Subject: small CNC milling machine for our instrument workshop

Hello,

We make surgical instruments in small batches. We need one desktop CNC milling machine for our own use, for engraving, prototypes and fixtures in plastics, brass, aluminium and, lightly, steel. It must change its own cutters.

We need 350 x 250 mm of cutting area at full depth and 150 mm of vertical travel. Work and fixtures weigh up to 30 kg. Stock 2 to 10 mm thick is clamped straight to the table. Our low vice has a 164 x 84 mm foot with two M8 holes, diagonally 68 mm along and 66 mm across. Contours should hold 0.05 mm in a light finishing cut, and rapid moves should reach 100 mm/s.

Our cutters have 6 mm shanks, are 60 mm long and weigh up to 0.2 kg. Each has a 10 mm collar, 6 mm high, with its upper face 29 mm from the tip. We want 15 of them within automatic reach, and a cutter must stay held if the air fails. Plan for 650 W, 18,000 rpm, and 150 N sideways and 200 N axially at the tip.

The bench space is 900 mm wide, 1,450 mm deep and 1,100 mm high, including moving parts, cables and an opened guard. The machine may weigh 150 kg. We have 230 V for 1,200 W, and air at 6 bar. Expect chips and oil mist. Stopping must follow EN 60204-1, also when a guard is opened. The control cabinet is a separate order and plugs in at the back.

Materials and bought-in items should stay under €15,000; our own hours don't count. Our toolroom mills, turns, grinds, erodes, hardens and welds. Foundries, forges, moulders, printers, platers, extruders and sheet metal shops are all within reach.

Kind regards,
Workshop management

---

## What the cutter asks for

The side load of 150 N on a 6 mm cutter needs 150 × 0.003 = 0.45 N m. At 650 W that torque is available up to 650 / 0.45 = 1,444 rad/s, or 13,800 rpm. Faster cuts must be lighter.

A steel cutter standing out 29 mm bends 150 × 29³ / (3 × 210,000 × 63.6) = 0.09 mm under the full load. The 0.05 mm target can therefore only apply to finishing. At 30 N the cutter bends 0.02 mm, and the frame may use part of the rest.

## Where the long travel goes

The spindle needs 350 mm for the work, and must also reach the tools behind it. The lowered ram extends 161 mm behind the spindle axis, so the tools stand 185 mm beyond the last full-depth cut.

| Layout | At the brief's limits | Result |
|---|---|---|
| Column with an overhung arm | A 300 mm arm bends 300³/3 against 550³/48 for a beam of the same section: 2.6 times as much | Rejected |
| Fixed portal, moving table | 535 mm stroke and a 615 mm table sweep 1,150 mm, against 950 mm for a fixed base | Rejected |
| Moving gantry, fixed bed | The bed stays still, and the gantry passes over the tools | Chosen |

The gantry travels 600 mm and the carriage 290 mm. Of this, 415 × 290 mm can be cut at full depth.

The weight limit settles the plate material. The bed measures 510 × 920 × 20 mm and weighs 25 kg in aluminium. In steel it would weigh 74 kg, which would take the machine past 150 kg. Castings would need patterns for a single machine, so the frame is bolted plate.

A 200 mm strip of bed, spanning 376 mm between the base bars, sags 0.036 mm under 300 N. At 12 mm thick it would sag 0.17 mm.

## Keeping the guides under the spindle

The uprights slope forward, so the spindle is 51 mm ahead of the front guide blocks. With 120 mm between blocks, a 200 N axial load puts 200 × 51 / 120 = 85 N on the rear pair. Centring the blocks under the beam plate would raise this to about 306 N.

The X rails lie on the outer faces of the base bars, under the bed's overhang. One central screw drives a tie plate below the bed. A cut 145 mm off centre makes 22 N m of yaw, which is about 91 N per block. A second screw isn't worth its cost.

The beam is a 25 mm plate, 232 mm high, with a channel for the Y screw. Alone it would bend 0.029 mm at mid-span under 150 N. The 100 × 60 × 5 mm box tube behind it adds enough inertia to bring this to about 0.003 mm. Twist matters more: the cutter is 321 mm below the beam's middle at its lowest working height, which gives 48 N m.

The Z blocks sit on the carriage, and the rails rise with the ram. A fixed guide reaching this low would stay in the way of tall work.

## Three similar drives

All axes have size 15 rails and 16 × 5 mm ball screws. At 100 mm/s a screw turns at 1,200 rpm; a 2 mm lead would need 3,000 rpm. Steppers without encoders serve the price aim better than servos.

A 0.9 N m motor gives 2π × 0.9 / 0.005 = 1,131 N before losses, and 890 N is allowed. The demands below use estimated masses and 1 m/s², without seal friction.

| Axis | Moving mass | Demand | Available at cutting feed |
|---|---|---|---|
| X | 67 kg | 150 + 67 = 217 N | 890 N |
| Y | 34 kg | 150 + 34 = 184 N | 890 N |
| Z | 25 kg | 245 + 25 + 200 = 470 N | 890 N |

Two 7001 angular contact bearings hold each screw axially; a 6000 bearing floats at the far end. The Z motor has a 2 N m brake, while the ram's weight makes only 0.2 N m at the screw.

## Fifteen tools in one row

With 290 mm of carriage travel, 15 tools can be at most 20.7 mm apart. Common taper holders are wider, so the spindle grips the bare shank in a 6 mm collet. At 18 mm pitch, the 26 mm nose passes the next shank by 18 − 13 − 3 = 2 mm. The spindle reaches 17 of the 21 pockets; the others store spares.

Disc springs pull the collet in with 1,800 N, so the tool stays held without air. With 8° a side and friction of 0.1, the jaws press with 1,800 / tan 13.7° = 7,400 N. That holds 2.2 N m, nearly five times the 0.45 N m of the full side load. The motor's 2 N m peak is too close for a guessed friction, so the inverter's torque limit must be set below the slip found by test.

Release may need 2,630 N with strong discs, and 450 N for return springs and seal. A 90 mm piston does this at 3,080 / 6,362 = 0.48 MPa, or 4.8 bar.

Bought motor elements and a stock motor extrusion avoid the price of a complete tool-changing spindle. A preloaded pair of 7006 C bearings carries the nose; the tail bearing floats.

## Making one of each

| Pieces | Material | Process and what it asks |
|---|---|---|
| Bed, bars, uprights, beam, ram | Aluminium 6061-T6 | Routed or milled plate; on beam and ram, both rail seats in one set-up |
| Stiffener | Aluminium 6063-T6 | Sawn box tube, tapped |
| Spindle body | Aluminium 6063-T6 | Sawn stock extrusion; bore and feet machined |
| Tray, brackets, beam cover | Aluminium 5052-H32 | Laser-cut; bends with inside radius 1.5 times thickness |
| Cowl | Aluminium 5052-H32 | Spun, so round with a large corner radius |
| Guards, flap | Polycarbonate | Routed flat sheet |
| Cable hood | PETG | Printed with its open side up |
| Shaft, drawbar, drawbar nut | 42CrMo4 | Turned; shaft hardened at the nose and ground |
| Release piston | Brass C360 | Turned |
| Nozzle tube | Brass C260 | Bent tube |
| Clamps; work stop | Steel C45; 11SMnPb30 | Milled; turned |

Rails, screws, bearings, motors, collet, valves and cable chains are bought.

## Cables, mist and chips

Two chains bend at 65 mm. The 9 mm spindle cable runs in their outer layer at 69.5 mm, or 7.7 diameters. A free loop follows the ram. Fabric bellows close the beam's slots. Air and mist controls ride on the ram, which keeps their hoses to the spindle short.

## Assembly and greasing

1. Join the base bars by their end plates around the X screw; add carriers, tie plate and bed.
2. Build the beam with its saddle, and set it between the uprights. Peel the upright shims to fit.
3. Build the Z unit and the spindle on the bench, then mount them.
4. Add top unit, rack and flap, complete the wiring, and skim the bed.

Plugged 7 mm holes admit the grease gun and the couplings' key.

## Against the brief

| Target | Verdict |
|---|---|
| One machine | Met: no casting patterns or moulds |
| Plastics to light work in steel | Full torque at 4,400 rpm, or 83 m/min for a 6 mm cutter; trial cuts to be made |
| 350 × 250 mm; 150 mm vertical | Met: 415 × 290; 175 mm |
| 30 kg work | Strip estimate 0.036 mm sag; to be tested |
| Stock 2 to 10 mm; vice | Met at all six clamp holes, for 1 to 12 mm. They go through the bed, because on 2 mm stock the 25 mm screws reach 19 mm into it, and blind holes of 14.5 mm would stop them. Threads match the vice |
| 0.05 mm finishing | To be tested, especially beam twist |
| 100 mm/s | Planned 127 mm/s, unloaded; to be tested |
| Cutter size and mass, 15 in reach | Met: 6 mm collet, 17 pockets; 0.2 kg weighs 2 N, against 7,400 × 0.1 = 740 N of grip |
| Held without air | Met by springs: 2.2 N m of grip against 0.45 N m |
| 650 W, 18,000 rpm | The motor elements are rated at 650 W, but it isn't shown that body and fan cool them enough; their temperature at full load is to be tested. A limit of 300 Hz would miss the speed under load, because 18,000 rpm is synchronous there and an induction motor slips. The inverter is therefore set to go up to 316 Hz, as far as the speed sensor asks for it: at 5% slip, 316 × 60 × 0.95 = 18,012 rpm. Loaded speed, and whether the motor elements bear the higher frequency, are to be tested |
| 150 N and 200 N | Drive thrust suffices, with 890 N against 470 N at most; stiffness to be tested |
| 900 × 1,450 × 1,100 mm | Met without the enclosure: about 803 × 1,330 × 985 mm with travel, loops and the flap's swing. That leaves the enclosure 97 mm of width, 120 mm of depth and 115 mm of height in all; its fit with open doors is to be checked |
| 150 kg | Estimated at 120 kg without the enclosure: 67 kg moving, 25 kg of bed and about 28 kg of other base parts. Of the 30 kg left, four walls and a roof at the bench limits, 6.5 m² of 3 mm polycarbonate, would take 23 kg; frame, doors and locks are to be added up before it is built, and the whole weighed |
| 230 V, 1,200 W; 6 bar | Release needs 4.8 bar, and its pressure switch 5.5 bar; electrical draw to be tested |
| Cabinet plugs in at the back | Met: one 44-way socket with earth and air faces the back |
| Chips and mist | Bellows and guards fitted; sealing to be tested |
| EN 60204-1 | Missed: only the flap has a switch, and the enclosure's doors, switches and locks are still to be worked out; stopping is to be tested with these and the cabinet |
| €15,000 | Machine and enclosure not costed, and to be priced before release; steppers, plate and the self-built spindle serve it |

These weak spots stay open:

- A stalled stepper goes unnoticed, because there are no encoders. They must be added, unless you tell us that checks by the operator will do.
- Near the rack, only the controller keeps the ram up. An interlock with its own switches for gantry position and ram height must be added.
- At top speed the spindle motor pulls out at an estimated 0.5 N m, and full power needs 650 / 1,885 = 0.34 N m. If it stalls under load, stronger motor elements are needed.
- With the carriage on its buffer, the terminal lid passes the flap switch's plug by only about 1.6 mm. A crash squeezes the buffer further, so the plug must move out of the lid's way.

The gravest one: the side guards rise 200 mm above the bed and leave the gantry open above, so a hand can reach the turning cutter and the moving gantry. Before release, a closed enclosure must go round the whole machine, within the weight limit and, even with its doors open, the bench space, and with switches and locks that keep these shut until cutter and axes stand still. Its frame, the way its doors open in the little room left, the passage for cables and air, and the choice of switches and locks have to be worked out. The model doesn't have this enclosure yet.

design.py (build123d, millimetres) builds the pieces and their assembly, and ends with product, the parts list, where each made piece names the folder of its shop programs. Its other words: bodies: what moves as one, the first standing still; joins: how the copies of a body hold; joints: a tree, each at 0 in the pose drawn; stops: copies that meet at the end of a range; couples: gears, screws, belts and cables; followers: pushed along until they touch; springs: their two ends; cables: drawn only; order: each copy with the way it comes from, and how far; show: about six seconds of the product at work; slings: cloth or cord fast to two bodies; carries: the load of its use; yearly: how many are made in a year; spec: the ratings, loads, sizes and flows of such a product; drives: what moves each axis; tools: tool points with their payload; unit: two parts of one bought reducer or screw. Part 1 of 6:

FILE: design.py
"""Benchtop three-axis gantry milling machine with a tool-changing spindle.

The machine's axes are right-handed (ISO 841): X (gantry) runs along -y, Y (carriage) along +x, Z (ram) along +z.
"""

import math

from build123d import *


RIGHT, LEFT, BACK, FRONT, UP, DOWN = (1, 0, 0), (-1, 0, 0), (0, 1, 0), (0, -1, 0), (0, 0, 1), (0, 0, -1)
SIDES = (-1, 1)
STANDING = (Align.CENTER, Align.CENTER, Align.MIN)
HANGING = (Align.CENTER, Align.CENTER, Align.MAX)
BEHIND = (Align.CENTER, Align.MIN, Align.CENTER)
BEHIND_STANDING = (Align.CENTER, Align.MIN, Align.MIN)

# ---------------------------------------------------------------- standard sizes
PITCH = {3: 0.5, 4: 0.7, 5: 0.8, 6: 1.0, 8: 1.25, 10: 1.5}
CLEARANCE = {3: 3.4, 4: 4.5, 5: 5.5, 6: 6.6, 8: 9}
COUNTERBORE = {3: 6.5, 4: 8, 5: 10, 6: 11, 8: 15}
CAP_HEAD = {3: (5.5, 2.5), 4: (7, 3), 5: (8.5, 4), 6: (10, 5), 8: (13, 6)}  # ISO 4762: head, key
BUTTON_HEAD = {3: (5.7, 2), 4: (7.6, 2.5), 5: (9.5, 3)}  # ISO 7380: head, key
INSERT_NUT = {4: (7, 3.2, 5), 10: (16, 8.4, 11.4)}  # ISO 10511: flats, hexagon, height
DOWEL_D, DOWEL_L, DOWEL_TIGHT, DOWEL_EASY = 6, 20, 5.98, 6.02  # ISO 2338
DOWEL_SLOT = (7.5, 6.04)  # the second dowel of a pair stands in a slot that points at the first
LEAD_IN = 0.5
NIP, RING_SHIM_T = 0.03, 0.5  # the shim ring under a spigot is picked in steps of 0.02, so that the bearing rings are nipped by this
CORNER_R = 7

# Size 15 profile rail and block
RAIL_W, RAIL_H, RAIL_PITCH, RAIL_SUNK, RAIL_GROOVE_W, RAIL_GROOVE_H = 15, 15, 60, 5.3, 15.1, 1
BLOCK_L, BLOCK_STEEL_L, BLOCK_W, BLOCK_H, BLOCK_GAP, BLOCK_HOLES, BLOCK_THREAD = 61, 39, 34, 28, 4.3, 26, 5
BLOCK_NIPPLE_H, NIPPLE_L, ACCESS_D = 21, 6, 7  # grease nipples, and the plugged holes for grease gun and key
# Ball screw 16 x 5 with DIN 69051 flanged nut
SCREW_D, SCREW_LEAD, JOURNAL_D, END_D = 16, 5, 12, 10
NUT_D, NUT_L, NUT_FLANGE_D, NUT_FLANGE_T, NUT_FLATS, NUT_CIRCLE = 28, 40, 48, 10, 40, 38
NUT_ANGLES = (-45, 0, 45, 135, 180, 225)
NUT_NIPPLE = (0, -15, NUT_FLANGE_T + 4)  # angled, on the flange's face
HOUSING_W, HOUSING_H, HOUSING_HOLES = 56, 40, (44, 24)
# Drive end, measured outward from the plate that carries it: two 7001 bearings, locknut, coupling
DRIVE_PLATE_T, FIXED_D, BEARING_W, FIXED_SPIGOT, FIXED_SHOULDER_D = 25, 28, 8, 3, 23
FIXED_DEPTH = FIXED_SPIGOT + 2 * BEARING_W
LOCKNUT_L, THREAD_END, SCREW_END = 11, 10, 23
COUPLING_D, COUPLING_L, COUPLING_HUB, COUPLING_AT = 25, 30, 11, 12
FLOAT_D, FLOAT_DEPTH, FLOAT_INSET, FLOAT_WINDOW_D = 26, 12, 2, 19  # 6000 bearing
SPACER_ROOM_D, SPACER_HOLES, SPACER_SEAT = 34, (52, 22), 20
# Motors: spacer width and length; flange width and thickness; hole square; pilot; body and its length; shaft
NEMA23 = dict(spacer_w=66, spacer_l=48, flange=57, flange_t=5, holes=47.14, pilot=38.1, body=56, length=90, shaft=8, tail=0)
NEMA34 = dict(spacer_w=83, spacer_l=58, flange=83, flange_t=6, holes=69.6, pilot=73, body=82, length=54, shaft=10, tail=16)
BRAKE_L, BRAKE_CIRCLE, BRAKE_CLAMP = 22, 66, (7, 12)  # the hub's clamp screw: off the axis, and above the motor
MOTOR_PLUG, SENSOR_PLUG = (12, 15, 26), (8, 9.6, 20)  # keyed M12 and M8 connectors of IEC 61076-2: thread, outside, length
PLUG_THREAD_L, MOTOR_PLUG_Z = 7, 16
SWITCH_L, SWITCH_W, SWITCH_T, SWITCH_HOLES, SWITCH_GAP = 28, 16, 10, 14, 2
SWITCH_TRIP = 2  # beyond the range, and 3 before the buffer
BUFFER_D, BUFFER_L, BUFFER_STUD = 12, 12, 8
X_BUFFER_D, X_BUFFER_L, FINGER_GAP = 15, 25, 30  # ISO 13854: 25 are left when the buffer touches
CABLE_D = {"spindle": 9, "control": 8, "Z motor": 7, "air": 6, "Y motor": 7, "Y home": 3, "Y end": 3, "earth": 3, "X motor": 7, "probe": 3, "sensors": 5}
Y_LANES = {"spindle": 12.5, "control": 2.5, "Z motor": -6.5, "air": -14.5}  # across the Y chain
BUSH_WALL, BUSH_L, BUSH_SQUEEZE = 1.25, 6, 0.2  # rubber cable bushes
CLIP_W, CLIP_T, CLIP_REACH, CLIP_PITCH, CLOSE_CLIP_PITCH = 8, 1, 7, 150, 100  # P-clips keep the switches' leads away from what moves
CLIP_AXIS = CLIP_T + CABLE_D["Y end"] / 2

GANTRY_TRAVEL = (-140, 460)  # along y
X_RANGE = (-GANTRY_TRAVEL[1], -GANTRY_TRAVEL[0])
Y_TRAVEL, CARRIAGE_X = 290, -75
Y_RANGE = (-Y_TRAVEL / 2 - CARRIAGE_X, Y_TRAVEL / 2 - CARRIAGE_X)
Z_RANGE = (-8, 167)  # the cutter gets 1 below the bed's top, to skim it
FLAP_OPEN = 119.5  # its edge then lies on the bench, so that a hand can't lever the hinges

# ---------------------------------------------------------------- base
BED_W, BED_T, BED_TOP = 510, 20, 100
BED_L = 920
CROSS_W, CROSS_T, CROSS_Z, CROSS_OUT, CROSS_LEFT, CROSS_RIGHT = 40, 20, 70, 15, -363, 260
BAR_X, BAR_T, FOOT_H, FOOT_D = 188, 25, 6, 24
BAR_LOW_Z, BAR_SHOULDER, BAR_SEAT = 26, 35, 2  # the bars carry the bed all along, and the tie plate sweeps under them
BASE_FRONT, BASE_BACK = -CROSS_OUT, BED_L + CROSS_OUT
FOOT_Y, FOOT_STUD = (5, BASE_BACK - 36), 14
FRONT_PLATE_Y, FRONT_PLATE_T = 24, 20
BEARING_BLOCK_W, BEARING_BLOCK_T = 45, 20
POST_X, POST_W = 44, 13
X_SCREW_Z = 42
X_RAIL_L, X_RAIL_Z = 880, 46
GUARD_T, GUARD_TOP, GUARD_NOTCH = 5, 300, (32, 12)
HINGE_X, HINGE_W, HINGE_Y, HINGE_Z, HINGE_R, HINGE_LEAF = 200, 22, -13, 94.5, 4, 4
CATCH_W, CATCH_L, CATCH_H, CATCH_Z, STRIKER_T = 17, 30, 14, 291, 4
TRAY_X, TRAY_W, TRAY_H, THIN_SHEET, THICK_SHEET = -333, 58, 22, 1.9, 3.04
CHAIN_W, CHAIN_H, CHAIN_SIDE, CHAIN_WALL, CHAIN_PITCH, CHAIN_HOLES = 50, 28, 6, 2, 30, 20
OUTER_LAYER, INNER_LAYER = 4.5, -5.5  # a shelf keeps the thick cables outside the chain's mid-line, at 7.5 diameters and more
X_CHAIN_R, X_CHAIN_Y, X_CHAIN_RUNS = 65, 214, (270, 180)
RACK_L, RACK_W, RACK_H, RACK_POST_X, RACK_POST_D, RACK_POST_L = 426, 40, 26, 200, 20, 28
POST_SEAT_D, POST_SEAT_L, POST_SPIGOT_D, POST_SPIGOT_L = 14, 3.5, 13.94, 3  # the posts locate the rack on the bed
SHELF_W, SHELF_T = 66, 10
POCKET_PITCH, POCKET_COUNT, POCKET_D = 18, 21, 6.5
RACK_TOOLS = (1, 2, 3, 8, 9, 10)  # pockets that hold a tool, counted from the middle; the spindle reaches eight each way, and the rest store spares
PROBE_X, PROBE_W, PROBE_D, PROBE_H, PROBE_PLUG_Z = 0, 52, 22, 28, 12
WORK_X, WORK_Y, WORK_W, WORK_L, WORK_T, WORK_HOLE = -34, 120, 96, 100, 6, (-3, -17)
CLAMP_X, CLAMP_Y, CLAMP_L, CLAMP_W, CLAMP_H, CLAMP_HEEL = 32, (105, 150), 48, 26, 12, 17
HEEL_SCREW_L = 20  # it levels the clamp on stock of 1 to 12
VICE_X, VICE_Y, VICE_L, VICE_W, VICE_BASE, VICE_HOLES = 132, 485, 164, 50, 12, (68, 66)
STOP_X, STOP_D, STOP_H, STOP_STUD = 32, 16, 38, 12
SPARE_HOLES = [(x, y) for x in (-125, 125) for y in (250, 350)]
BOX_X, BOX_Z, BOX_W, BOX_H, BOX_D, BOX_WALL = -115, 39, 140, 58, 60, 4  # connector box
BOX_HOLES, SOCKET_DEPTH, SOCKET_W = (126, 44), 44, 90
SOCKET_CONTACTS = (11, 4)  # in rows, with earth and air
ENTRY_DEPTH, ENTRY_WINDOW, ENTRY_W, ENTRY_T, ENTRY_HOLES = 33, (38, 28), 52, 17, (24, 42)  # split cable entry frame on the left wall
BOX_ENTRIES = {"spindle": (22, -6), "control": (22, 7), "Y motor": (34, -8.5), "Z motor": (34, 0.5), "air": (34, 9), "Y home": (44, -6), "Y end": (44, 0), "earth": (44, 6)}  # depth, height
X_MOTOR_ENTRY, PROBE_ENTRY = (-32, 44), (-12, 40)  # top: across, depth
BASE_LEADS, BASE_LEADS_D, SEAL_SQUEEZE = (BOX_X, BOX_Z - 6), 14.5, 0.8
BASE_LEAD_PLACES = [(-3, -2), (0, 3.5), (3, -2)]
CATCH_LEAD, CATCH_LEAD_D = (246, 78, 66), 12  # down through the bed and in through the right bar
CATCH_PLUG_X = 249  # close to the guard, clear of the terminal lid with the carriage on its buffer

# ---------------------------------------------------------------- gantry: y from the beam's front
BEAM_Y, BEAM_Z, BEAM_H = 398, 420, 232
UPRIGHT_X, UPRIGHT_T = 275, DRIVE_PLATE_T
UPRIGHT_BOTTOM, UPRIGHT_TOE = 14, -160
UPRIGHT_HEEL, UPRIGHT_HEEL_Z, UPRIGHT_BACK, UPRIGHT_BACK_Z = -15, 95, 175, (300, 410)  # the heel stops about 50 short of the rear cross bar, and the back closes the stiffener
UPRIGHT_LIP, COVER_Y = 4, 10
BEAM_BAR_H, BEAM_BAR_PITCH, BEAM_END_SCREW_X = 16, 80, 286
COVER_H, STRIP_H, STRIP_T = 120, 10, 8
BEAM_FACE, BEAM_T, CHANNEL_W, CHANNEL_H = 50, 25, 62, 15
STIFFENER_W, STIFFENER_H, STIFFENER_WALL, STIFFENER_SLOT = 100, 60, 5, (-185, 80, 42)
Y_RAIL_L, Y_RAIL_Z, Y_BLOCK_X = 520, 80, 68
X_BLOCK_Y, CARRIER_L, CARRIER_LIP = (-130, -10), 156, (3, 5)  # the lip lies on the blocks' reference edge
SHIM_L, SHIM_T = 76, 0.91  # laminated, and peeled until the uprights meet the beam without forcing the blocks
TIE_Y, TIE_W, TIE_T, TIE_Z, X_NUT_Y = -92, 136, 16, 6, -53
BELLOWS_H, BELLOWS_FOLD, BELLOWS_T = 39, 7, 0.6
HOOD_Y, HOOD_WALL, HOOD_SCREW_Z = (24, 146), 2.5, 329
HOOD_SIDE = [(0, 284), (-32, 284), (-60, 322), (-60, 362), (-15, 384), (0, 384)]
WINDOW_Z, WINDOW_W, WINDOW_H, LEAD_HOLE, LEAD_HOLE_D = 334, 46, 50, (44, 372), 18  # cable ways in the left upright, wide enough for the plugs
Y_CHAIN_R, Y_CHAIN_X, CHAIN_Y, Y_CHAIN_RUNS = 65, 75, 110, (210, 165)
BRACKET_W, BRACKET_LEG = 40, 42
GRIP_Z, GRIP_H, GRIP_OUT, GRIP_HOLES = 287, 12, 22, 50  # strain relief inside the hood

# ---------------------------------------------------------------- carriage and ram
SADDLE_W, SADDLE_RIB_H, SADDLE_FRONT, SADDLE_WEB = 226, 38, -3, 10
CARRIAGE_T, CARRIAGE_SCREW_X = 15, 103
CARRIAGE_TOP, CARRIAGE_NECK_W = 179, 150
Z_RAIL_L, Z_RAIL_X, Z_BLOCK_Z, RISER_T, RISER_L, Z_NUT_Z = 440, 52, (-28, 142), 38, 236, 128
RAM_W, RAM_H, RAM_Z, RAM_FRONT_T, RAM_SIDE_T, RAM_DEPTH = 186, 486, 160, 20, 12, 83
RAM_BOTTOM_T, RAM_TOP_DEPTH, RAM_SCREW_Z, RAM_SCREW_PITCH = 15, 107, 48, 76
RAM_GROOVE_W, RAM_GROOVE_H = 60, 2
MOUNT_W, MOUNT_H, MOUNT_T, MOUNT_HOLES = 160, 156, 15, (142, 136)
TONGUE_W, TONGUE_H = RAM_GROOVE_W - 0.04, RAM_GROOVE_H - 0.2  # it keeps the spindle parallel to the Z rails
AIR_VALVE_W, AIR_VALVE_D, AIR_VALVE_H, AIR_VALVE_PORT = 44, 20, 46, 23

# ---------------------------------------------------------------- spindle: z from the nose
NOSE_Z, NOSE_D, AXIS_HEIGHT = 136, 26, 63
FEET_W, FEET_T, FEET_HOLES = 125, 10, (100, 80)  # frame 63 feet
BODY_D, BODY_Z, BODY_L, CORE_D, RIB_T, RIB_STEP = 123, 86, 114, 100, 2.4, 7.5
BODY_TOP = BODY_Z + BODY_L
NAME_PAD_W, NAME_PAD_Y, BOX_PAD_W, BOX_PAD_X = 38, 59, 48, 55
STATOR_D, STATOR_BORE, STACK_L, WINDING_L, ROTOR_D = 90, 50, 60, 18, 49.4
STATOR_SHRINK, STATOR_LOCK_Z = 0.09, 136  # a set screw keeps the stator from turning when the body is hot
STACK_Z = BODY_Z + (BODY_L - STACK_L) / 2
TIE_SQUARE, TIE_ROD_L, FAN_POST_L, FAN_W, FAN_T = 71.5, 190, 15, 80, 25  # 80 mm fan
BAFFLE_D, BAFFLE_BORE = 119, 76  # no air goes back round the fan
SHIELD_Z, SHIELD_D, SHIELD_SPIGOT = 54, 118, 4
FRONT_BEARING, FRONT_BEARING_Z, FRONT_SHOULDER_D = (30, 55, 13), 60, 49  # two 7006 C, back to back
FRONT_SEAT_TIGHT = 0.002  # their seat is ground this much over the bore that is marked on them, so that the pair's preload stays light
SHAFT_NUT = (45, 37, 7)  # KM6: outside, face, height
REAR_BEARING, REAR_BEARING_Z = (17, 35, 10), 188  # 6003 with C3 clearance
WAVE_SPRING = (27.8, 34.6, 0.4)
COLLAR_D, COLLAR_L, ROTOR_SEAT_D, SHAFT_L, SHAFT_BORE = 35, 6, 20, 206, 12
COLLAR_Z = FRONT_BEARING_Z + 2 * FRONT_BEARING[2]
NOSE_FLATS, NOSE_FLATS_Z = 22, (20, 32)  # for a spanner
COLLET_D, COLLET_CONE, COLLET_SLITS, COLLET_L = 16.5, 16, 38, 56  # 8 degrees a side
DRAWBAR_D, DRAWBAR_Z, DRAWBAR_L = 10, 44, 196
KEY_PIN_D, KEY_PIN_TIGHT, KEY_PIN_L, KEY_PIN_Z, KEY_SLOT_W, KEY_SLOT_Z = 4, 3.98, 16, 203, 4.2, 199.5  # the drawbar turns with the shaft
TARGET_D, TARGET_T, TARGET_CIRCLE, DRAWBAR_NUT_D, DRAWBAR_NUT_H = 58, 3, 50, 16, 9  # the drawbar nut's flange
NOTCH_W, NOTCH_DEPTH, NOTCH_R = 18, 7, 4  # in its rim, wider than the speed sensor's face
CAP_D, CAP_T, CAP_CIRCLE = 80, 5, 68
# The discs clamp with 1800 N, which grips an oily shank with 2.2 N m. Releasing takes 2100 N, or 2630 N with discs 25% too strong,
# and 450 N more for return springs and seal: 4.8 bar at the worst. The pressure switch asks for 5.5 bar, which gives 3500 N.
REAR_SHIELD_T, BOSS_H, DISCS_L, DISCS_D, DISC_T, DISC_COUNT = 12, 5.5, 21.5, 23, 1.25, 14
SUPPORT_WASHER, GUIDE_BUSH_L, GUIDE_BUSH_Z = (10.1, 23, 2), 15, 182
GUIDE_BUSH_BORE = DRAWBAR_D + 0.03  # the bush closes as it is pressed in, and is then sized to this on a mandrel
DISCS_Z = SHAFT_L + SUPPORT_WASHER[2]
TARGET_Z = DISCS_Z + DISCS_L
PISTON_D, PISTON_T, PISTON_Z, PISTON_STROKE, RELEASE = 90, 10, 242, 3, 1
CYLINDER_W, CYLINDER_CORNERS, CYLINDER_L, CYLINDER_ROOF, AIR_ROOM_D, PORT_Z = 98, 113, 51, 4, 56, 256  # across flats and corners
RETURN_D, RETURN_WIRE, RETURN_SEAT, RETURN_CIRCLE, STOP_PIN_L = 10, 1.4, 2.5, 72, 32
O_RING, O_SQUEEZE = (85, 2.5), 0.3  # ring and bore are greased with pneumatic grease
SENSOR_W, SENSOR_L, SENSOR_T, SENSOR_HOLES = 10, 20, 10, 13
SENSOR_X = {"Drawbar": -18, "Speed": TARGET_CIRCLE / 2, "Piston": -36}
JUNCTION_ANGLE, JUNCTION_R, JUNCTION_W = 22, (30, 52), 24  # on the cylinder
COWL_BORE, COWL_T, COWL_L, COWL_R, COWL_TOP = 120, 1.21, 114, 20, 315
COWL_ANGLES, VENT_D, VENTS = (32, 148, 212, 328), 6.5, ((14, 8), (25, 14), (35, 20))
RATING_W, RATING_Z, RATING_ANGLE, RATING_T = 44, (230, 263), -80, 0.3
TERMINAL_Z, TERMINAL_W, TERMINAL_D, TERMINAL_WALL, TERMINAL_HOLES, LID_T, GASKET_T = 128, 76, 28, 3, 62, 8, 2
GLAND_Y, LEAD_Z, EARTH_Y, LUG_T, LOCK_WASHER_T, GASKET_SQUEEZE = 14, 104, 22, 0.8, 0.5, 0.4
TOOL_D, TOOL_L, TOOL_OUT, TOOL_COLLAR = 6, 60, 29, (10, 6)
NOZZLE_X, NOZZLE_Y, NOZZLE_TOP, NOZZLE_D, NOZZLE_WALL = -73, 20, 210, 8, 1.5
NOZZLE_RUNS, NOZZLE_BEND, NOZZLE_R, NOZZLE_AIM, NOZZLE_THREAD = (140, 60), 42, 30, -15, 12
HOLDER_Z, HOLDER_W, HOLDER_H, HOLDER_LEG = 151, 14, 22, 6

# ---------------------------------------------------------------- top unit: from the middle of its floor's front edge
UNIT_X, UNIT_W, UNIT_H, UNIT_WALL, PANEL_T = 102, 104, 128, 8, 4
UNIT_D = 100
KNOB_AT, GAUGE_AT, LAMPS_AT, OIL_VALVE_AT = (-21, 90), (22, 87), ((12, 60), (33, 60)), (-23, 31)
OIL_OUT_AT, AIR_IN_AT, MANIFOLD_SCREWS_AT = (32, 47), (32, 20), ((11, 21), (11, 31))
OIL_VALVE_W, OIL_VALVE_H, OIL_VALVE_D = 40, 36, 22
REGULATOR_AT, SIDE_OUTLET_AT, REGULATOR_OUT = (50, 23), (38, 104), 22
PLUG_AT, BOTTLE_AT, BOTTLE_D, BOTTLE_L = (27, 26), (25, 70), 58, 92
BOTTLE_NECK_D, BOTTLE_NECK_L, BOTTLE_NUT = 24, 15, (30, 6)  # M24 x 1.5
DRAIN_AT, DRAIN_STUD = (-13, -53, -70), 9  # the drain cock's M6 stem, from the bottle's neck
POWER_GLAND_AT, CONTROL_GLAND_AT, GROMMET_AT, SENSOR_BUSH_AT = (27, 62), (4, 88), (-12, 30), (38, 10)
BOARD_W, BOARD_H, BOARD_T, BOARD_HOLES, BOARD_AT, STANDOFF_L = 64, 76, 1.6, (56, 68), (60, 76), 6
BOARD_PLUGS = {"control": (-4, 12), "oil valve": (22, 12), "sensors": (19, 2), "release valve": (-20, -14), "release lamp": (-6, -14), "mist lamp": (6, -14), "pressure switch": (18, -14),
               "Z high": (-17, -30), "Z low": (-6, -30), "mist valve": (5, -30), "brake": (16, -30)}


# ---------------------------------------------------------------- where the pieces stand
def frame(origin, x, z):
    return Plane(origin=origin, x_dir=x, z_dir=z).location


def facing(point, way):
    """A frame at point whose -z runs along way."""
    return Plane(origin=point, z_dir=-Vector(way)).location


def grid(across, along):
    return [(a * across / 2, b * along / 2) for a in SIDES for b in SIDES]


def ring(circle, angles):
    return [(circle / 2 * math.cos(math.radians(a)), circle / 2 * math.sin(math.radians(a))) for a in angles]


def row(count, pitch):
    return [(k - (count - 1) / 2) * pitch for k in range(count)]


def rail_holes(length):
    return row(int(length // RAIL_PITCH) + 1, RAIL_PITCH)


BAR_OUT, BAR_MID = BAR_X + BAR_T, BAR_X + BAR_T / 2
CROSS_TOP = CROSS_Z + CROSS_T
BED_LAP = CROSS_W - CROSS_OUT
CARRIER_X = BAR_OUT - RAIL_GROOVE_H + BLOCK_H
CARRIER_T, CARRIER_Z = UPRIGHT_X - SHIM_T - CARRIER_X, TIE_Z + TIE_T
CARRIER_H = X_RAIL_Z + BLOCK_W / 2 + CARRIER_LIP[1] - CARRIER_Z
TIE_ENDS = [BEAM_Y + TIE_Y + s * TIE_W / 2 + end for s, end in zip(SIDES, GANTRY_TRAVEL)]
UPRIGHT_OUT = UPRIGHT_X + UPRIGHT_T
BEAM_BACK = BEAM_FACE + BEAM_T
BEAM_BOTTOM, BEAM_TOP = BEAM_Z - BEAM_H / 2, BEAM_Z + BEAM_H / 2
FRONT_L = 2 * (UPRIGHT_OUT - UPRIGHT_LIP) - 0.4
SADDLE_BACK = BEAM_FACE + RAIL_GROOVE_H - BLOCK_H
Y_SCREW_Y = SADDLE_BACK + HOUSING_H / 2
CARRIAGE_FRONT = SADDLE_FRONT - CARRIAGE_T
RAM_FRONT = CARRIAGE_FRONT - RISER_T - BLOCK_H + RAIL_GROOVE_H - RAM_FRONT_T
Z_SCREW_Y = CARRIAGE_FRONT - HOUSING_H / 2 - RAM_FRONT
RAM_INSIDE_H = RAM_H - DRIVE_PLATE_T
RAM_SIDE_X = (RAM_W - RAM_SIDE_T) / 2
SPINDLE_Y = BEAM_Y + RAM_FRONT - MOUNT_T - AXIS_HEIGHT
RACK_Y = SPINDLE_Y + GANTRY_TRAVEL[1]
RACK_Z = BED_TOP + SHELF_T + RACK_POST_L
STIFFENER_Y = BEAM_BACK + STIFFENER_W / 2
CYLINDER_Z = BODY_TOP + REAR_SHIELD_T
CYLINDER_TOP = CYLINDER_Z + CYLINDER_L
BOSS_Z = CYLINDER_Z + BOSS_H

BASE = Location()
GANTRY = Pos(0, BEAM_Y, 0)
CARRIAGE = GANTRY * Pos(CARRIAGE_X, 0, BEAM_Z)
RAM = Pos(CARRIAGE_X, BEAM_Y + RAM_FRONT, RAM_Z)
SPINDLE = Pos(CARRIAGE_X, SPINDLE_Y, NOSE_Z)
UNIT = RAM * Pos(UNIT_X, 0, RAM_H)

BED_AT = Pos(0, 0, BED_TOP)
BAR_AT = {s: Pos(s * BAR_MID, 0, 0) for s in SIDES}
CROSS_Y = {FRONT: BASE_FRONT + CROSS_W / 2, BACK: BASE_BACK - CROSS_W / 2}
CROSS_AT = {end: Pos(0, y, CROSS_Z) for end, y in CROSS_Y.items()}
FRONT_PLATE_AT = Pos(0, FRONT_PLATE_Y, FOOT_H)
REAR_PLATE_AT = Pos(0, BASE_BACK - DRIVE_PLATE_T, FOOT_H)
BEARING_BLOCK_AT = frame((0, FRONT_PLATE_Y, X_SCREW_Z), LEFT, BACK)
POST_AT = Pos(POST_X, FRONT_PLATE_Y - BEARING_BLOCK_T, FOOT_H)
GUARD_AT = {s: frame((s * (BED_W + GUARD_T) / 2, BED_L / 2, BED_TOP - BED_T), BACK, RIGHT) for s in SIDES}
FLAP_AT = frame((0, 0, HINGE_Z), RIGHT, FRONT)
HINGE_AT = [Pos(s * HINGE_X, HINGE_Y, HINGE_Z) for s in SIDES]
CATCH_AT = Pos(BED_W / 2 - CATCH_W / 2, STRIKER_T, CATCH_Z)
STRIKER_AT = frame((BED_W / 2 - CATCH_W / 2, 0, CATCH_Z), LEFT, BACK)
TRAY_AT = frame((TRAY_X, BASE_BACK, CROSS_TOP), RIGHT, FRONT)
X_CHAIN_AT = frame((TRAY_X, X_CHAIN_Y, CROSS_TOP + THIN_SHEET + CHAIN_H / 2 + X_CHAIN_R), BACK, UP)
RACK_AT = Pos(0, RACK_Y, RACK_Z)
SHELF_AT = Pos(0, RACK_Y + (RACK_W - SHELF_W) / 2, BED_TOP)
RACK_POST_AT = [Pos(s * RACK_POST_X, RACK_Y, BED_TOP + SHELF_T) for s in SIDES]
PROBE_AT = Pos(PROBE_X, RACK_Y + RACK_W / 2 - SHELF_W + PROBE_D / 2 + 1, BED_TOP + SHELF_T)
CLAMP_AT = [Pos(CLAMP_X, y, BED_TOP + WORK_T) for y in CLAMP_Y]
VICE_AT = Pos(VICE_X, VICE_Y, BED_TOP)
BOX_AT = frame((BOX_X, BASE_BACK, BOX_Z), LEFT, BACK)
ENTRY_AT = BOX_AT * frame((BOX_W / 2, 0, ENTRY_DEPTH), DOWN, RIGHT)

CARRIER_Y = sum(X_BLOCK_Y) / 2
CARRIER_AT = {s: GANTRY * frame((s * CARRIER_X, CARRIER_Y, 0), (0, s, 0), (s, 0, 0)) * Pos(0, CARRIER_Z, 0) for s in SIDES}
SHIM_AT = {s: at * Pos(0, 0, CARRIER_T) for s, at in CARRIER_AT.items()}
TIE_AT = GANTRY * Pos(0, TIE_Y, TIE_Z)
UPRIGHT_AT = {s: GANTRY * Pos(s * UPRIGHT_X, 0, 0) for s in SIDES}
BEAM_AT = GANTRY * Pos(0, BEAM_FACE, BEAM_Z)
STIFFENER_AT = GANTRY * Pos(0, STIFFENER_Y, BEAM_BOTTOM + STIFFENER_H / 2)
BEAM_BAR_Z = [BEAM_Z + s * (BEAM_H - BEAM_BAR_H) / 2 for s in SIDES]
BEAM_BAR_AT = [GANTRY * Pos(0, 0, z) for z in BEAM_BAR_Z]
COVER_AT = GANTRY * frame((0, COVER_Y, BEAM_Z), RIGHT, FRONT)
STRIP_Z = [BEAM_Z + s * (COVER_H - STRIP_H) / 2 for s in SIDES]
STRIP_AT = [GANTRY * Pos(0, COVER_Y - THIN_SHEET - STRIP_T, z) for z in STRIP_Z]
BELLOWS_L = {s: UPRIGHT_OUT - UPRIGHT_LIP - SADDLE_W / 2 - s * CARRIAGE_X for s in SIDES}
BELLOWS_AT = {s: [CARRIAGE * Pos(s * (SADDLE_W + BELLOWS_L[s]) / 2, COVER_Y / 2, k * Y_RAIL_Z) for k in SIDES] for s in SIDES}
HOOD_AT = GANTRY * Pos(-UPRIGHT_OUT, 0, 0)
GRIP_AT = HOOD_AT * Pos(0, CHAIN_Y, GRIP_Z)
X_BRACKET_AT = X_CHAIN_AT * frame((X_CHAIN_RUNS[1] - CHAIN_PITCH / 2 + BRACKET_W / 2, 0, X_CHAIN_R - CHAIN_H / 2), FRONT, LEFT)
Y_CHAIN_AT = GANTRY * frame((Y_CHAIN_X, CHAIN_Y, BEAM_BOTTOM + STIFFENER_H + CHAIN_H / 2 + Y_CHAIN_R), LEFT, UP)
Y_BRACKET_AT = CARRIAGE * frame((-BRACKET_W / 2, SADDLE_FRONT, 0), BACK, RIGHT)

SADDLE_AT = CARRIAGE * Pos(0, SADDLE_FRONT, 0)
CARRIAGE_PLATE_AT = CARRIAGE * Pos(0, CARRIAGE_FRONT, 0)
RISER_AT = [CARRIAGE * Pos(s * Z_RAIL_X, CARRIAGE_FRONT - RISER_T, sum(Z_BLOCK_Z) / 2) for s in SIDES]
RAM_SIDE_AT = {s: RAM * Pos(s * RAM_SIDE_X, RAM_FRONT_T, RAM_BOTTOM_T) for s in SIDES}
RAM_BOTTOM_AT = RAM * Pos(0, RAM_FRONT_T, 0)
RAM_TOP_AT = RAM * Pos(0, 0, RAM_INSIDE_H)
AIR_VALVE_AT = RAM * Pos(0, 2 + AIR_VALVE_D / 2, RAM_H)
MOUNT_AT = SPINDLE * Pos(0, AXIS_HEIGHT, BODY_Z + BODY_L / 2)
COWL_AT = SPINDLE * Pos(0, 0, COWL_TOP - COWL_T) * Rot(180, 0, 0)
TERMINAL_AT = SPINDLE * frame((BOX_PAD_X, 0, TERMINAL_Z), BACK, RIGHT)
LID_AT = TERMINAL_AT * Pos(0, 0, TERMINAL_D + GASKET_T - GASKET_SQUEEZE)
NOZZLE_AT = SPINDLE * Pos(NOZZLE_X, NOZZLE_Y, NOZZLE_TOP) * Rot(0, 0, NOZZLE_AIM)
HOLDER_AT = SPINDLE * Pos(NOZZLE_X, NOZZLE_Y, HOLDER_Z)
BAFFLE_AT = SPINDLE * Pos(0, 0, CYLINDER_TOP + FAN_POST_L)
FAN_AT = BAFFLE_AT * Pos(0, 0, THIN_SHEET)
SENSOR_AT = {name: SPINDLE * Pos(x, 0, CYLINDER_TOP if name == "Piston" else BOSS_Z) for name, x in SENSOR_X.items()}
JUNCTION_AT = SPINDLE * Rot(0, 0, JUNCTION_ANGLE) * Pos(0, 0, CYLINDER_TOP)
RETURN_PLACES = ring(RETURN_CIRCLE, (45, 135, 225, 315))

UNIT_ROOF_AT = UNIT * Pos(0, 0, UNIT_H - UNIT_WALL)
UNIT_SIDE_AT = {s: UNIT * Pos(s * (UNIT_W - UNIT_WALL) / 2, 0, UNIT_WALL) for s in SIDES}
PANEL_AT = UNIT * frame((0, 0, 0), RIGHT, FRONT)
BACK_PANEL_AT = UNIT * frame((0, UNIT_D + PANEL_T, 0), RIGHT, FRONT)
BOARD_WALL = UNIT * frame((UNIT_WALL - UNIT_W / 2, *BOARD_AT), BACK, RIGHT)
BOARD_PLACE = BOARD_WALL * Pos(0, 0, STANDOFF_L)
REGULATOR_PLACE = UNIT * Pos(UNIT_W / 2 + REGULATOR_OUT, *REGULATOR_AT)


def on_panel(at):
    return PANEL_AT * Pos(*at, PANEL_T)


def on_back_panel(at):
    return BACK_PANEL_AT * Pos(*at, 0) * Rot(180, 0, 0)


# Rails lie along their x with their top toward z; drive ends and nuts have z toward the motor.
RAILS = {
    "X": [frame((s * (BAR_OUT - RAIL_GROOVE_H), BED_L / 2, X_RAIL_Z), BACK, (s, 0, 0)) for s in SIDES],
    "Y": [GANTRY * frame((0, BEAM_FACE + RAIL_GROOVE_H, BEAM_Z + s * Y_RAIL_Z), RIGHT, FRONT) for s in SIDES],
    "Z": [RAM * frame((s * Z_RAIL_X, RAM_FRONT_T - RAIL_GROOVE_H, (RAM_BOTTOM_T + RAM_INSIDE_H) / 2), UP, BACK) for s in SIDES],
}
RAIL_L = {"X": X_RAIL_L, "Y": Y_RAIL_L, "Z": Z_RAIL_L}
BLOCKS = {  # each with its grease nipple toward the rail's nearer end
    "X": [rail * Pos(BEAM_Y + y - BED_L / 2, 0, 0) * Rot(0, 0, 90 - 90 * s) for rail in RAILS["X"] for s, y in zip(SIDES, X_BLOCK_Y)],
    "Y": [rail * Pos(CARRIAGE_X + s * Y_BLOCK_X, 0, 0) * Rot(0, 0, 90 - 90 * s) for rail in RAILS["Y"] for s in SIDES],
    "Z": [rail * Pos(BEAM_Z + z - rail.position.Z, 0, 0) * Rot(0, 0, 90 - 90 * s) for rail in RAILS["Z"] for s, z in zip(SIDES, Z_BLOCK_Z)],
}
DRIVE = {
    "X": frame((0, BASE_BACK, X_SCREW_Z), LEFT, BACK),
    "Y": GANTRY * frame((-UPRIGHT_OUT, Y_SCREW_Y, BEAM_Z), UP, LEFT),
    "Z": RAM * Pos(0, Z_SCREW_Y, RAM_H),
}
SPAN = {"X": BASE_BACK - FRONT_PLATE_Y, "Y": UPRIGHT_OUT + UPRIGHT_X, "Z": RAM_H - RAM_BOTTOM_T}  # to the floating bearing's face
FLOATING = {a: DRIVE[a] * Pos(0, 0, -SPAN[a]) for a in "XYZ"}
NUT = {
    "X": GANTRY * frame((0, X_NUT_Y, X_SCREW_Z), RIGHT, BACK),
    "Y": CARRIAGE * frame((-NUT_L / 2, Y_SCREW_Y, 0), DOWN, LEFT),
    "Z": CARRIAGE * Pos(0, CARRIAGE_FRONT - HOUSING_H / 2, Z_NUT_Z),
}
BALL_NUT = {**NUT, "Z": NUT["Z"] * Rot(0, 0, 180)}  # the Z nut is greased from behind
MOTOR = {"X": NEMA23, "Y": NEMA23, "Z": NEMA34}
MOTOR_AT = {a: DRIVE[a] * Pos(0, 0, MOTOR[a]["spacer_l"]) for a in "XYZ"}
BRAKE_AT = MOTOR_AT["Z"] * Pos(0, 0, NEMA34["length"])
FIXED_LINK = {"X": "base", "Y": "gantry", "Z": "ram"}
MOVING_LINK = {"X": "gantry", "Y": "carriage", "Z": "carriage"}  # the link that carries blocks and nut

# Switches lie on their z = 0 with the lead toward +x; each trips as the tie plate or a block reaches its middle.
Y_SWITCH_X = Y_TRAVEL / 2 + Y_BLOCK_X + BLOCK_STEEL_L / 2 + SWITCH_TRIP
Y_SWITCH_Z = BEAM_Z - Y_RAIL_Z + BLOCK_W / 2 + SWITCH_GAP + SWITCH_W / 2
Z_SWITCH_Y = RAM_FRONT_T + 16
SWITCHES = {
    "X": [frame((-BAR_X, y + s * SWITCH_TRIP, TIE_Z + TIE_T + SWITCH_GAP + SWITCH_W / 2), (0, -s, 0), RIGHT) for s, y in zip(SIDES, TIE_ENDS)],
    "Y": [GANTRY * frame((s * Y_SWITCH_X, BEAM_FACE, Y_SWITCH_Z), LEFT, FRONT) for s in SIDES],
    "Z": [RAM * frame((RAM_W / 2 - RAM_SIDE_T, Z_SWITCH_Y, BEAM_Z - RAM_Z + z - end + s * (BLOCK_STEEL_L / 2 + SWITCH_TRIP)), UP, LEFT) for s, z, end in zip(SIDES, Z_BLOCK_Z, Z_RANGE[::-1])],
}
# Clips lie on their z = 0 with the lead along x and the screw toward -y
BAR_CLIP_Y, BASE_CLIP_Z, BEAM_CLIP_Z, RAM_CLIP_Y, RAM_CLIP_Z = 500, CATCH_LEAD[2], Y_SWITCH_Z + 14, Z_SWITCH_Y + 12, 270
CLIPS = {
    **{name: [frame((s * BAR_X, BAR_CLIP_Y + y, BASE_CLIP_Z), (0, -s, 0), (-s, 0, 0)) for y in row(5, CLIP_PITCH)] for s, name in zip(SIDES, ("Left base bar", "Right base bar"))},
    "Rear plate": [frame((x, BASE_BACK - DRIVE_PLATE_T, BASE_CLIP_Z), RIGHT, FRONT) for x in row(2, CLOSE_CLIP_PITCH)],
    "Beam": [GANTRY * frame((x, BEAM_FACE, BEAM_CLIP_Z), RIGHT, FRONT) for x in row(3, CLIP_PITCH)],
    "Right ram side": [RAM * frame((RAM_W / 2 - RAM_SIDE_T, RAM_CLIP_Y, RAM_CLIP_Z + z), UP, LEFT) for z in row(3, CLOSE_CLIP_PITCH)],
}
X_BUFFERS = [TIE_AT * facing((s * BAR_MID, e * TIE_W / 2, TIE_T / 2), (0, -e, 0)) for s in SIDES for e in SIDES]
BUFFERS = {
    "Y": [GANTRY * facing((s * UPRIGHT_X, SADDLE_BACK - SADDLE_WEB / 2, BEAM_Z + 38), (s, 0, 0)) for s in SIDES],
    "Z": [RAM * facing((Z_RAIL_X, Z_SCREW_Y, RAM_BOTTOM_T), DOWN), RAM * facing((Z_RAIL_X, Z_SCREW_Y, RAM_INSIDE_H), UP)],
}


def motor_socket(motor):
    return facing((0, motor["body"] / 2 + 2, MOTOR_PLUG_Z), FRONT)


def key_holes(axis):
    """In a motor spacer, over the coupling's two clamp screws."""
    return [DRIVE[axis] * facing((8, MOTOR[axis]["spacer_w"] / 2, COUPLING_AT + z), FRONT) for z in (COUPLING_HUB / 2, COUPLING_L - COUPLING_HUB / 2)]


# Sockets on the parts, each with its plug's way out along z
SWITCH_SOCKET = facing((SWITCH_L / 2, 0, SWITCH_T / 2), LEFT)
PROBE_SOCKET = facing((0, PROBE_D / 2, PROBE_PLUG_Z), FRONT)
CATCH_SOCKET = facing((CATCH_PLUG_X - CATCH_AT.position.X, CATCH_L, 0), FRONT)
BRAKE_SOCKET = facing((0, NEMA34["body"] / 2 + 2, BRAKE_L / 2), FRONT)
JUNCTION_SOCKET = facing((JUNCTION_R[1], 0, SENSOR_T / 2), LEFT)
MOTOR_PLUGS = {a: MOTOR_AT[a] * motor_socket(MOTOR[a]) for a in "XYZ"}
SENSOR_PLUGS = {**{f"{a} {end}": place * SWITCH_SOCKET for a in "XYZ" for end, place in zip(("home", "end"), SWITCHES[a])},
                "probe": PROBE_AT * PROBE_SOCKET, "catch": CATCH_AT * CATCH_SOCKET, "brake": BRAKE_AT * BRAKE_SOCKET, "junction": JUNCTION_AT * JUNCTION_SOCKET}
# Access holes, at their mouths. Each nipple comes under its hole at an end of travel, the Y nut's in the middle
NIPPLE_Y, NIPPLE_Z = BEAM_FACE + RAIL_GROOVE_H - BLOCK_NIPPLE_H, CARRIAGE.position.Z + Z_NUT_Z + NUT_NIPPLE[2]
UPRIGHT_ACCESS = {s: [GANTRY * facing((s * UPRIGHT_OUT, NIPPLE_Y, BEAM_Z + k * Y_RAIL_Z), (-s, 0, 0)) for k in SIDES] for s in SIDES}
ACCESS = {
    "Bed-1": [facing((0, BEAM_Y + GANTRY_TRAVEL[1] + X_NUT_Y + NUT_NIPPLE[2], BED_TOP), DOWN)],
    "Motor spacer-1": key_holes("X"), "Motor spacer-2": key_holes("Y"), "Z motor spacer-1": key_holes("Z"),
    "Beam-1": [GANTRY * facing((-NUT_L / 2 - NUT_NIPPLE[2], BEAM_BACK, BEAM_Z), FRONT)],
    "Left upright-1": UPRIGHT_ACCESS[-1][1:],  # the hood covers the lower one
    "Right upright-1": UPRIGHT_ACCESS[1],
    "Ram bottom-1": [RAM * facing((s * Z_RAIL_X, RAM_FRONT_T - RAIL_GROOVE_H + BLOCK_NIPPLE_H, 0), UP) for s in SIDES],
}
Z_NUT_ACCESS = [facing((CARRIAGE_X, BEAM_Y + SADDLE_FRONT + THICK_SHEET, NIPPLE_Z), FRONT)]
# Cable bushes: the cable's diameter, and the mouth of its hole.
X_MOTOR_GLAND, PROBE_MOUTH = (BOX_AT * facing((x, BOX_H / 2, depth), FRONT) for x, depth in (X_MOTOR_ENTRY, PROBE_ENTRY))
PROBE_BUSH, SENSOR_BUSH = (CABLE_D["probe"], PROBE_MOUTH), (CABLE_D["sensors"], UNIT * facing((*SENSOR_BUSH_AT, 0), UP))
WINDING_BUSH, WINDING_BUSH_L = (9, TERMINAL_AT * Pos(0, LEAD_Z - TERMINAL_Z, TERMINAL_WALL)), TERMINAL_WALL + BOX_PAD_X - STATOR_D / 2 + 1
# Earth lugs, each under a screw of its own, between a toothed washer and a spring washer, with the barrel toward -y
LUGS = {"base": BOX_AT * Pos(32, 8, BOX_WALL), "gantry": HOOD_AT * frame((0, 60, 300), FRONT, LEFT),
        "unit": UNIT * Pos(6, 40, UNIT_WALL) * Rot(0, 0, 90), "spindle": TERMINAL_AT * Pos(0, EARTH_Y, TERMINAL_WALL)}
# Dowels stand half in each piece, on the joint's face.
CARRIER_DOWELS = {s: [GANTRY * facing((s * UPRIGHT_X, CARRIER_Y, CARRIER_Z + CARRIER_H / 2 + z), (-s, 0, 0)) for z in row(2, 28)] for s in SIDES}
BEAM_DOWELS = {s: [GANTRY * facing((s * UPRIGHT_X, BEAM_FACE + BEAM_T / 2, BEAM_Z + k * 75), (-s, 0, 0)) for k in SIDES] for s in SIDES}
SADDLE_DOWELS = [CARRIAGE * facing((s * CARRIAGE_SCREW_X, SADDLE_FRONT, s * 67), BACK) for s in SIDES]
FEET_DOWELS = [MOUNT_AT * facing((s * FEET_HOLES[0] / 2, 0, 0), FRONT) for s in SIDES]

# ---------------------------------------------------------------- screws
# All but the earth screws, which have lock washers, and those in plastics are set with medium thread locker.
SCREW_SETS = []


class Screws:
    """A set of like screws on one link: the points under their heads, and the way they are driven, in each of some frames."""

    def __init__(self, link, size, length, frames, way, seats, head="Screw"):
        self.link, self.size, self.length, self.head = link, size, length, head
        self.name = f"{head} M{size}x{length}"
        self.places = [f * facing(seat, way) for f in (frames if isinstance(frames, list) else [frames]) for seat in seats]
        self.way = Plane(self.places[0]).z_dir * -1
        before = sum(len(s.places) for s in SCREW_SETS if s.name == self.name)
        self.copies = [f"{self.name}-{before + k + 1}" for k in range(len(self.places))]
        SCREW_SETS.append(self)


def rail_screws(axis, rails):
    return Screws(FIXED_LINK[axis], 4, 20, rails, DOWN, [(x, 0, RAIL_H - RAIL_SUNK) for x in rail_holes(RAIL_L[axis])])


def block_screws(axis, blocks, length):
    return Screws(MOVING_LINK[axis], 4, length, blocks, DOWN, [(x, y, BLOCK_H + length - BLOCK_THREAD) for x, y in grid(BLOCK_HOLES, BLOCK_HOLES)])


def chain_screws(link, chain, run, z, length):
    return Screws(link, 4, length, chain, DOWN, [(run - CHAIN_PITCH / 2, s * CHAIN_HOLES / 2, z - CHAIN_H / 2 + CHAIN_WALL) for s in SIDES], "Button screw")


# Guides and drives
X_RAIL_SCREWS = {s: rail_screws("X", rail) for s, rail in zip(SIDES, RAILS["X"])}
Y_RAIL_SCREWS, Z_RAIL_SCREWS = rail_screws("Y", RAILS["Y"]), rail_screws("Z", RAILS["Z"])
X_BLOCK_SCREWS = {-1: block_screws("X", BLOCKS["X"][:2], 20), 1: block_screws("X", BLOCKS["X"][2:], 20)}
Y_BLOCK_SCREWS, Z_BLOCK_SCREWS = block_screws("Y", BLOCKS["Y"], 20), block_screws("Z", BLOCKS["Z"], 50)
FLANGE_SCREWS = {a: Screws(MOVING_LINK[a], 5, 20, NUT[a], DOWN, [(*p, NUT_FLANGE_T) for p in ring(NUT_CIRCLE, NUT_ANGLES)]) for a in "XYZ"}
HOUSING_SCREWS = {a: Screws(MOVING_LINK[a], 5, length, NUT[a], FRONT, [(x, HOUSING_H / 2 + length - 10, z - NUT_L / 2) for x, z in grid(*HOUSING_HOLES)]) for a, length in zip("XYZ", (20, 14, 16))}
SPACER_SCREWS = {a: Screws(FIXED_LINK[a], 5, 30, DRIVE[a], DOWN, [(*p, SPACER_SEAT) for p in grid(*SPACER_HOLES)]) for a in "XYZ"}
MOTOR_SCREWS = {a: Screws(FIXED_LINK[a], 5, 16, MOTOR_AT[a], DOWN, [(*p, m["flange_t"]) for p in grid(m["holes"], m["holes"])]) for a, m in MOTOR.items()}
BRAKE_SCREWS = Screws("ram", 4, 20, BRAKE_AT, DOWN, [(*p, 14) for p in ring(BRAKE_CIRCLE, (30, 150, 270))])
SWITCH_SCREWS = {a: Screws(FIXED_LINK[a], 3, 12, SWITCHES[a], DOWN, [(x, 0, SWITCH_T - 3.5) for x in row(2, SWITCH_HOLES)]) for a in "XYZ"}

# Base
END_SCREW_Z = (FOOT_H + 10, CROSS_Z - 9)
FRONT_PLATE_SCREWS = {s: Screws("base", 6, 30, BASE, (-s, 0, 0), [(s * (BAR_OUT - 7), FRONT_PLATE_Y + FRONT_PLATE_T / 2, z) for z in END_SCREW_Z]) for s in SIDES}
REAR_PLATE_SCREWS = {s: Screws("base", 6, 30, BASE, (-s, 0, 0), [(s * (BAR_OUT - 7), BASE_BACK - DRIVE_PLATE_T / 2, z) for z in END_SCREW_Z]) for s in SIDES}
BEARING_BLOCK_SCREWS = Screws("base", 5, 20, BEARING_BLOCK_AT, DOWN, [(*p, 10) for p in grid(32, 32)])
POST_SCREWS = Screws("base", 5, 20, POST_AT, FRONT, [(0, BEARING_BLOCK_T + 10, z) for z in (14, 50)])
CROSS_SCREWS = Screws("base", 8, 25, BASE, DOWN, [(s * BAR_MID, y, CROSS_TOP - 9) for s in SIDES for y in (CROSS_Y[FRONT], CROSS_Y[BACK] - 9)])
BED_SCREWS = Screws("base", 6, 16, BASE, DOWN, [(x, y, BED_TOP - 6) for x in row(4, 110) for y in (BED_LAP / 2, BED_L - BED_LAP / 2)])
BED_BAR_SCREWS = Screws("base", 6, 25, BASE, DOWN, [(s * BAR_MID, BED_L / 2 + y, BED_TOP - 6.5) for s in SIDES for y in row(6, 160)])
BED_FRONT_SCREWS = Screws("base", 4, 50, BASE, BACK, [(x, BASE_FRONT + 4.5, BED_TOP - 16) for x in row(2, 444)])  # they draw the bed's shoulder to the cross bar
GUARD_SCREWS = {s: Screws("base", 5, 16, BASE, (-s, 0, 0), [(s * (BED_W / 2 + GUARD_T), BED_L / 2 + y, BED_TOP - BED_T / 2) for y in row(5, 200)], "Button screw") for s in SIDES}
HINGE_SCREWS = Screws("base", 3, 10, HINGE_AT, BACK, [(x, BASE_FRONT - HINGE_LEAF - HINGE_Y, CROSS_Z + CROSS_T / 2 - HINGE_Z) for x in row(2, 12)], "Button screw")
FLAP_SCREWS = Screws("flap", 3, 8, HINGE_AT, FRONT, [(x, -HINGE_Y, 10) for x in row(2, 12)], "Button screw")
STRIKER_SCREWS = Screws("flap", 3, 8, STRIKER_AT, UP, [(0, 0, -GUARD_T)], "Button screw")
CATCH_SCREWS = Screws("base", 3, 12, CATCH_AT, LEFT, [(CATCH_W / 2 + GUARD_T, y, 0) for y in (9, 23)], "Button screw")

TRAY_SCREWS = Screws("base", 4, 10, BASE, DOWN, [(TRAY_X + x, y, CROSS_TOP + THIN_SHEET) for x in row(2, 26) for y in CROSS_Y.values()], "Button screw")
RACK_SCREWS = Screws("base", 8, 70, RACK_AT, DOWN, [(s * RACK_POST_X, 0, RACK_H - 9) for s in SIDES])
PROBE_SCREWS = Screws("base", 4, 16, PROBE_AT, DOWN, [(x, 0, 8) for x in row(2, PROBE_W - 10)])
CLAMP_SCREWS = Screws("base", 8, 25, CLAMP_AT, DOWN, [(0, 0, CLAMP_H - 8)])
VICE_SCREWS = Screws("base", 8, 20, VICE_AT, DOWN, [(s * VICE_HOLES[0] / 2, s * VICE_HOLES[1] / 2, 8) for s in SIDES])
BOX_SCREWS = Screws("base", 5, 14, BOX_AT, DOWN, [(x, 0, BOX_WALL) for x in row(2, 100)])
SOCKET_SCREWS = Screws("base", 4, 12, BOX_AT, DOWN, [(*p, BOX_D + 4) for p in grid(*BOX_HOLES)])
ENTRY_SCREWS = Screws("base", 4, 25, ENTRY_AT, DOWN, [(*p, ENTRY_T) for p in grid(*ENTRY_HOLES)])
X_CHAIN_SCREWS = (chain_screws("base", X_CHAIN_AT, X_CHAIN_RUNS[0], -X_CHAIN_R, 12), chain_screws("gantry", X_CHAIN_AT, X_CHAIN_RUNS[1], X_CHAIN_R, 12))

# Gantry
TIE_SCREWS = Screws("gantry", 6, 20, GANTRY, UP, [(s * (CARRIER_X + UPRIGHT_X) / 2, CARRIER_Y + y, TIE_Z + 7) for s in SIDES for y in row(2, 74)])
FOOT_SCREWS = {s: Screws("gantry", 8, 30, GANTRY, (-s, 0, 0), [(s * (UPRIGHT_OUT - 9), CARRIER_Y + y, CARRIER_Z + CARRIER_H / 2 + z) for y, z in grid(50, 24)]) for s in SIDES}
BEAM_SCREWS = {s: Screws("gantry", 8, 30, GANTRY, (-s, 0, 0), [(s * (UPRIGHT_OUT - 9), BEAM_FACE + BEAM_T / 2, BEAM_Z + k * z) for k in SIDES for z in (48, 102)]) for s in SIDES}
STIFFENER_SCREWS = Screws("gantry", 5, 25, GANTRY, BACK, [(x, BEAM_FACE + 5, BEAM_BOTTOM + z) for x in row(4, 120) for z in (20, 50)])
BEAM_BAR_SCREWS = Screws("gantry", 5, 55, BEAM_BAR_AT, BACK, [(x, 5.5, 0) for x in row(7, BEAM_BAR_PITCH)])
BAR_END_SCREWS = Screws("gantry", 5, 14, BEAM_BAR_AT, BACK, [(s * BEAM_END_SCREW_X, 5.5, 0) for s in SIDES])
COVER_SCREWS = Screws("gantry", 3, 12, STRIP_AT, BACK, [(s * BEAM_END_SCREW_X, 3.5, 0) for s in SIDES])
STRIP_SCREWS = Screws("gantry", 3, 8, STRIP_AT, FRONT, [(x, STRIP_T + THIN_SHEET, 0) for x in row(3, 2 * BEAM_BAR_PITCH)], "Button screw")
HOOD_SCREWS = Screws("gantry", 4, 20, HOOD_AT, RIGHT, [(-12, y, HOOD_SCREW_Z) for y in (HOOD_Y[0] + 7, HOOD_Y[1] - 7)])
GRIP_SCREWS = Screws("gantry", 4, 20, GRIP_AT, RIGHT, [(-12, y, GRIP_H / 2) for y in row(2, GRIP_HOLES)])
X_BRACKET_SCREWS = Screws("gantry", 5, 12, X_BRACKET_AT, RIGHT, [(-UPRIGHT_OUT - TRAY_X - THICK_SHEET, 12 - BRACKET_LEG, BRACKET_W / 2 + z) for z in row(2, 20)], "Button screw")
Y_CHAIN_SCREWS = (chain_screws("gantry", Y_CHAIN_AT, Y_CHAIN_RUNS[0], -Y_CHAIN_R, 8), chain_screws("carriage", Y_CHAIN_AT, Y_CHAIN_RUNS[1], Y_CHAIN_R, 12))

CHAIN_NUTS = [p * Pos(0, 0, -CHAIN_WALL - sheet) * Rot(180, 0, 0)
              for s, sheet in ((X_CHAIN_SCREWS[0], THIN_SHEET), (X_CHAIN_SCREWS[1], THICK_SHEET), (Y_CHAIN_SCREWS[1], THICK_SHEET)) for p in s.places]

# Carriage and ram
CARRIAGE_SCREWS = Screws("carriage", 8, 20, CARRIAGE_PLATE_AT, BACK, [(x, 8.5, z) for x, z in grid(2 * CARRIAGE_SCREW_X, 2 * Y_RAIL_Z)])
Y_BRACKET_SCREWS = Screws("carriage", 5, 10, CARRIAGE, FRONT, [(x, SADDLE_FRONT + THICK_SHEET, BEAM_H / 2 + BRACKET_LEG - 8) for x in row(2, 20)], "Button screw")
RAM_SIDE_SCREWS = Screws("ram", 5, 25, RAM, BACK, [(s * RAM_SIDE_X, 5.5, RAM_SCREW_Z + k * RAM_SCREW_PITCH) for s in SIDES for k in range(6)])
RAM_BOTTOM_SCREWS = Screws("ram", 5, 20, RAM, UP, [(s * RAM_SIDE_X, y, 5.5) for s in SIDES for y in (42, 72)])
RAM_TOP_SCREWS = Screws("ram", 5, 30, RAM, DOWN, [(x, y, RAM_H - 6) for s in SIDES for x, y in ((s * RAM_SIDE_X, 50), (s * RAM_SIDE_X, 74), (s * 36, RAM_FRONT_T / 2))])
AIR_VALVE_SCREWS = Screws("ram", 4, 50, AIR_VALVE_AT, DOWN, [(x, 0, AIR_VALVE_H - 4) for x in row(2, 20)])
MOUNT_SCREWS = Screws("ram", 6, 20, MOUNT_AT, BACK, [(x, 6.5, z) for x, z in grid(*MOUNT_HOLES)])
FEET_SCREWS = Screws("ram", 6, 16, MOUNT_AT, FRONT, [(x, 7, z) for x, z in grid(*FEET_HOLES)])
HOLDER_SCREWS = Screws("ram", 4, 16, HOLDER_AT, RIGHT, [(-HOLDER_W / 2 - HOLDER_LEG, AXIS_HEIGHT - NOZZLE_Y + MOUNT_T / 2, z) for z in row(2, 11)])

# Spindle
CAP_SCREWS = Screws("ram", 4, 12, SPINDLE, UP, [(*p, SHIELD_Z - CAP_T) for p in ring(CAP_CIRCLE, (0, 90, 180, 270))], "Button screw")
SENSOR_SCREWS = Screws("ram", 3, 12, [SENSOR_AT["Drawbar"], SENSOR_AT["Speed"]], DOWN, [(0, y, SENSOR_T - 3.5) for y in row(2, SENSOR_HOLES)])
JUNCTION_SCREWS = Screws("ram", 3, 12, JUNCTION_AT, DOWN, [(JUNCTION_R[0] + 8, y, SENSOR_T - 3.5) for y in row(2, JUNCTION_W - 8)])
FAN_SCREWS = Screws("ram", 4, 35, FAN_AT, DOWN, [(*p, FAN_T) for p in grid(TIE_SQUARE, TIE_SQUARE)], "Button screw")
COWL_SCREWS = Screws("ram", 4, 8, [SPINDLE * Rot(0, 0, a) for a in COWL_ANGLES], LEFT, [(COWL_BORE / 2 + COWL_T, 0, BODY_TOP + REAR_SHIELD_T / 2 + 1)], "Button screw")
TERMINAL_SCREWS = Screws("ram", 4, 10, TERMINAL_AT, DOWN, [(*p, TERMINAL_WALL) for p in grid(34, 44)])
STRIP_BLOCK_SCREWS = Screws("ram", 3, 12, TERMINAL_AT, DOWN, [(x, 0, TERMINAL_WALL + 4) for x in row(2, 40)])
LID_SCREWS = Screws("ram", 4, 16, LID_AT, DOWN, [(*p, LID_T - 5) for p in grid(TERMINAL_HOLES, TERMINAL_HOLES)])
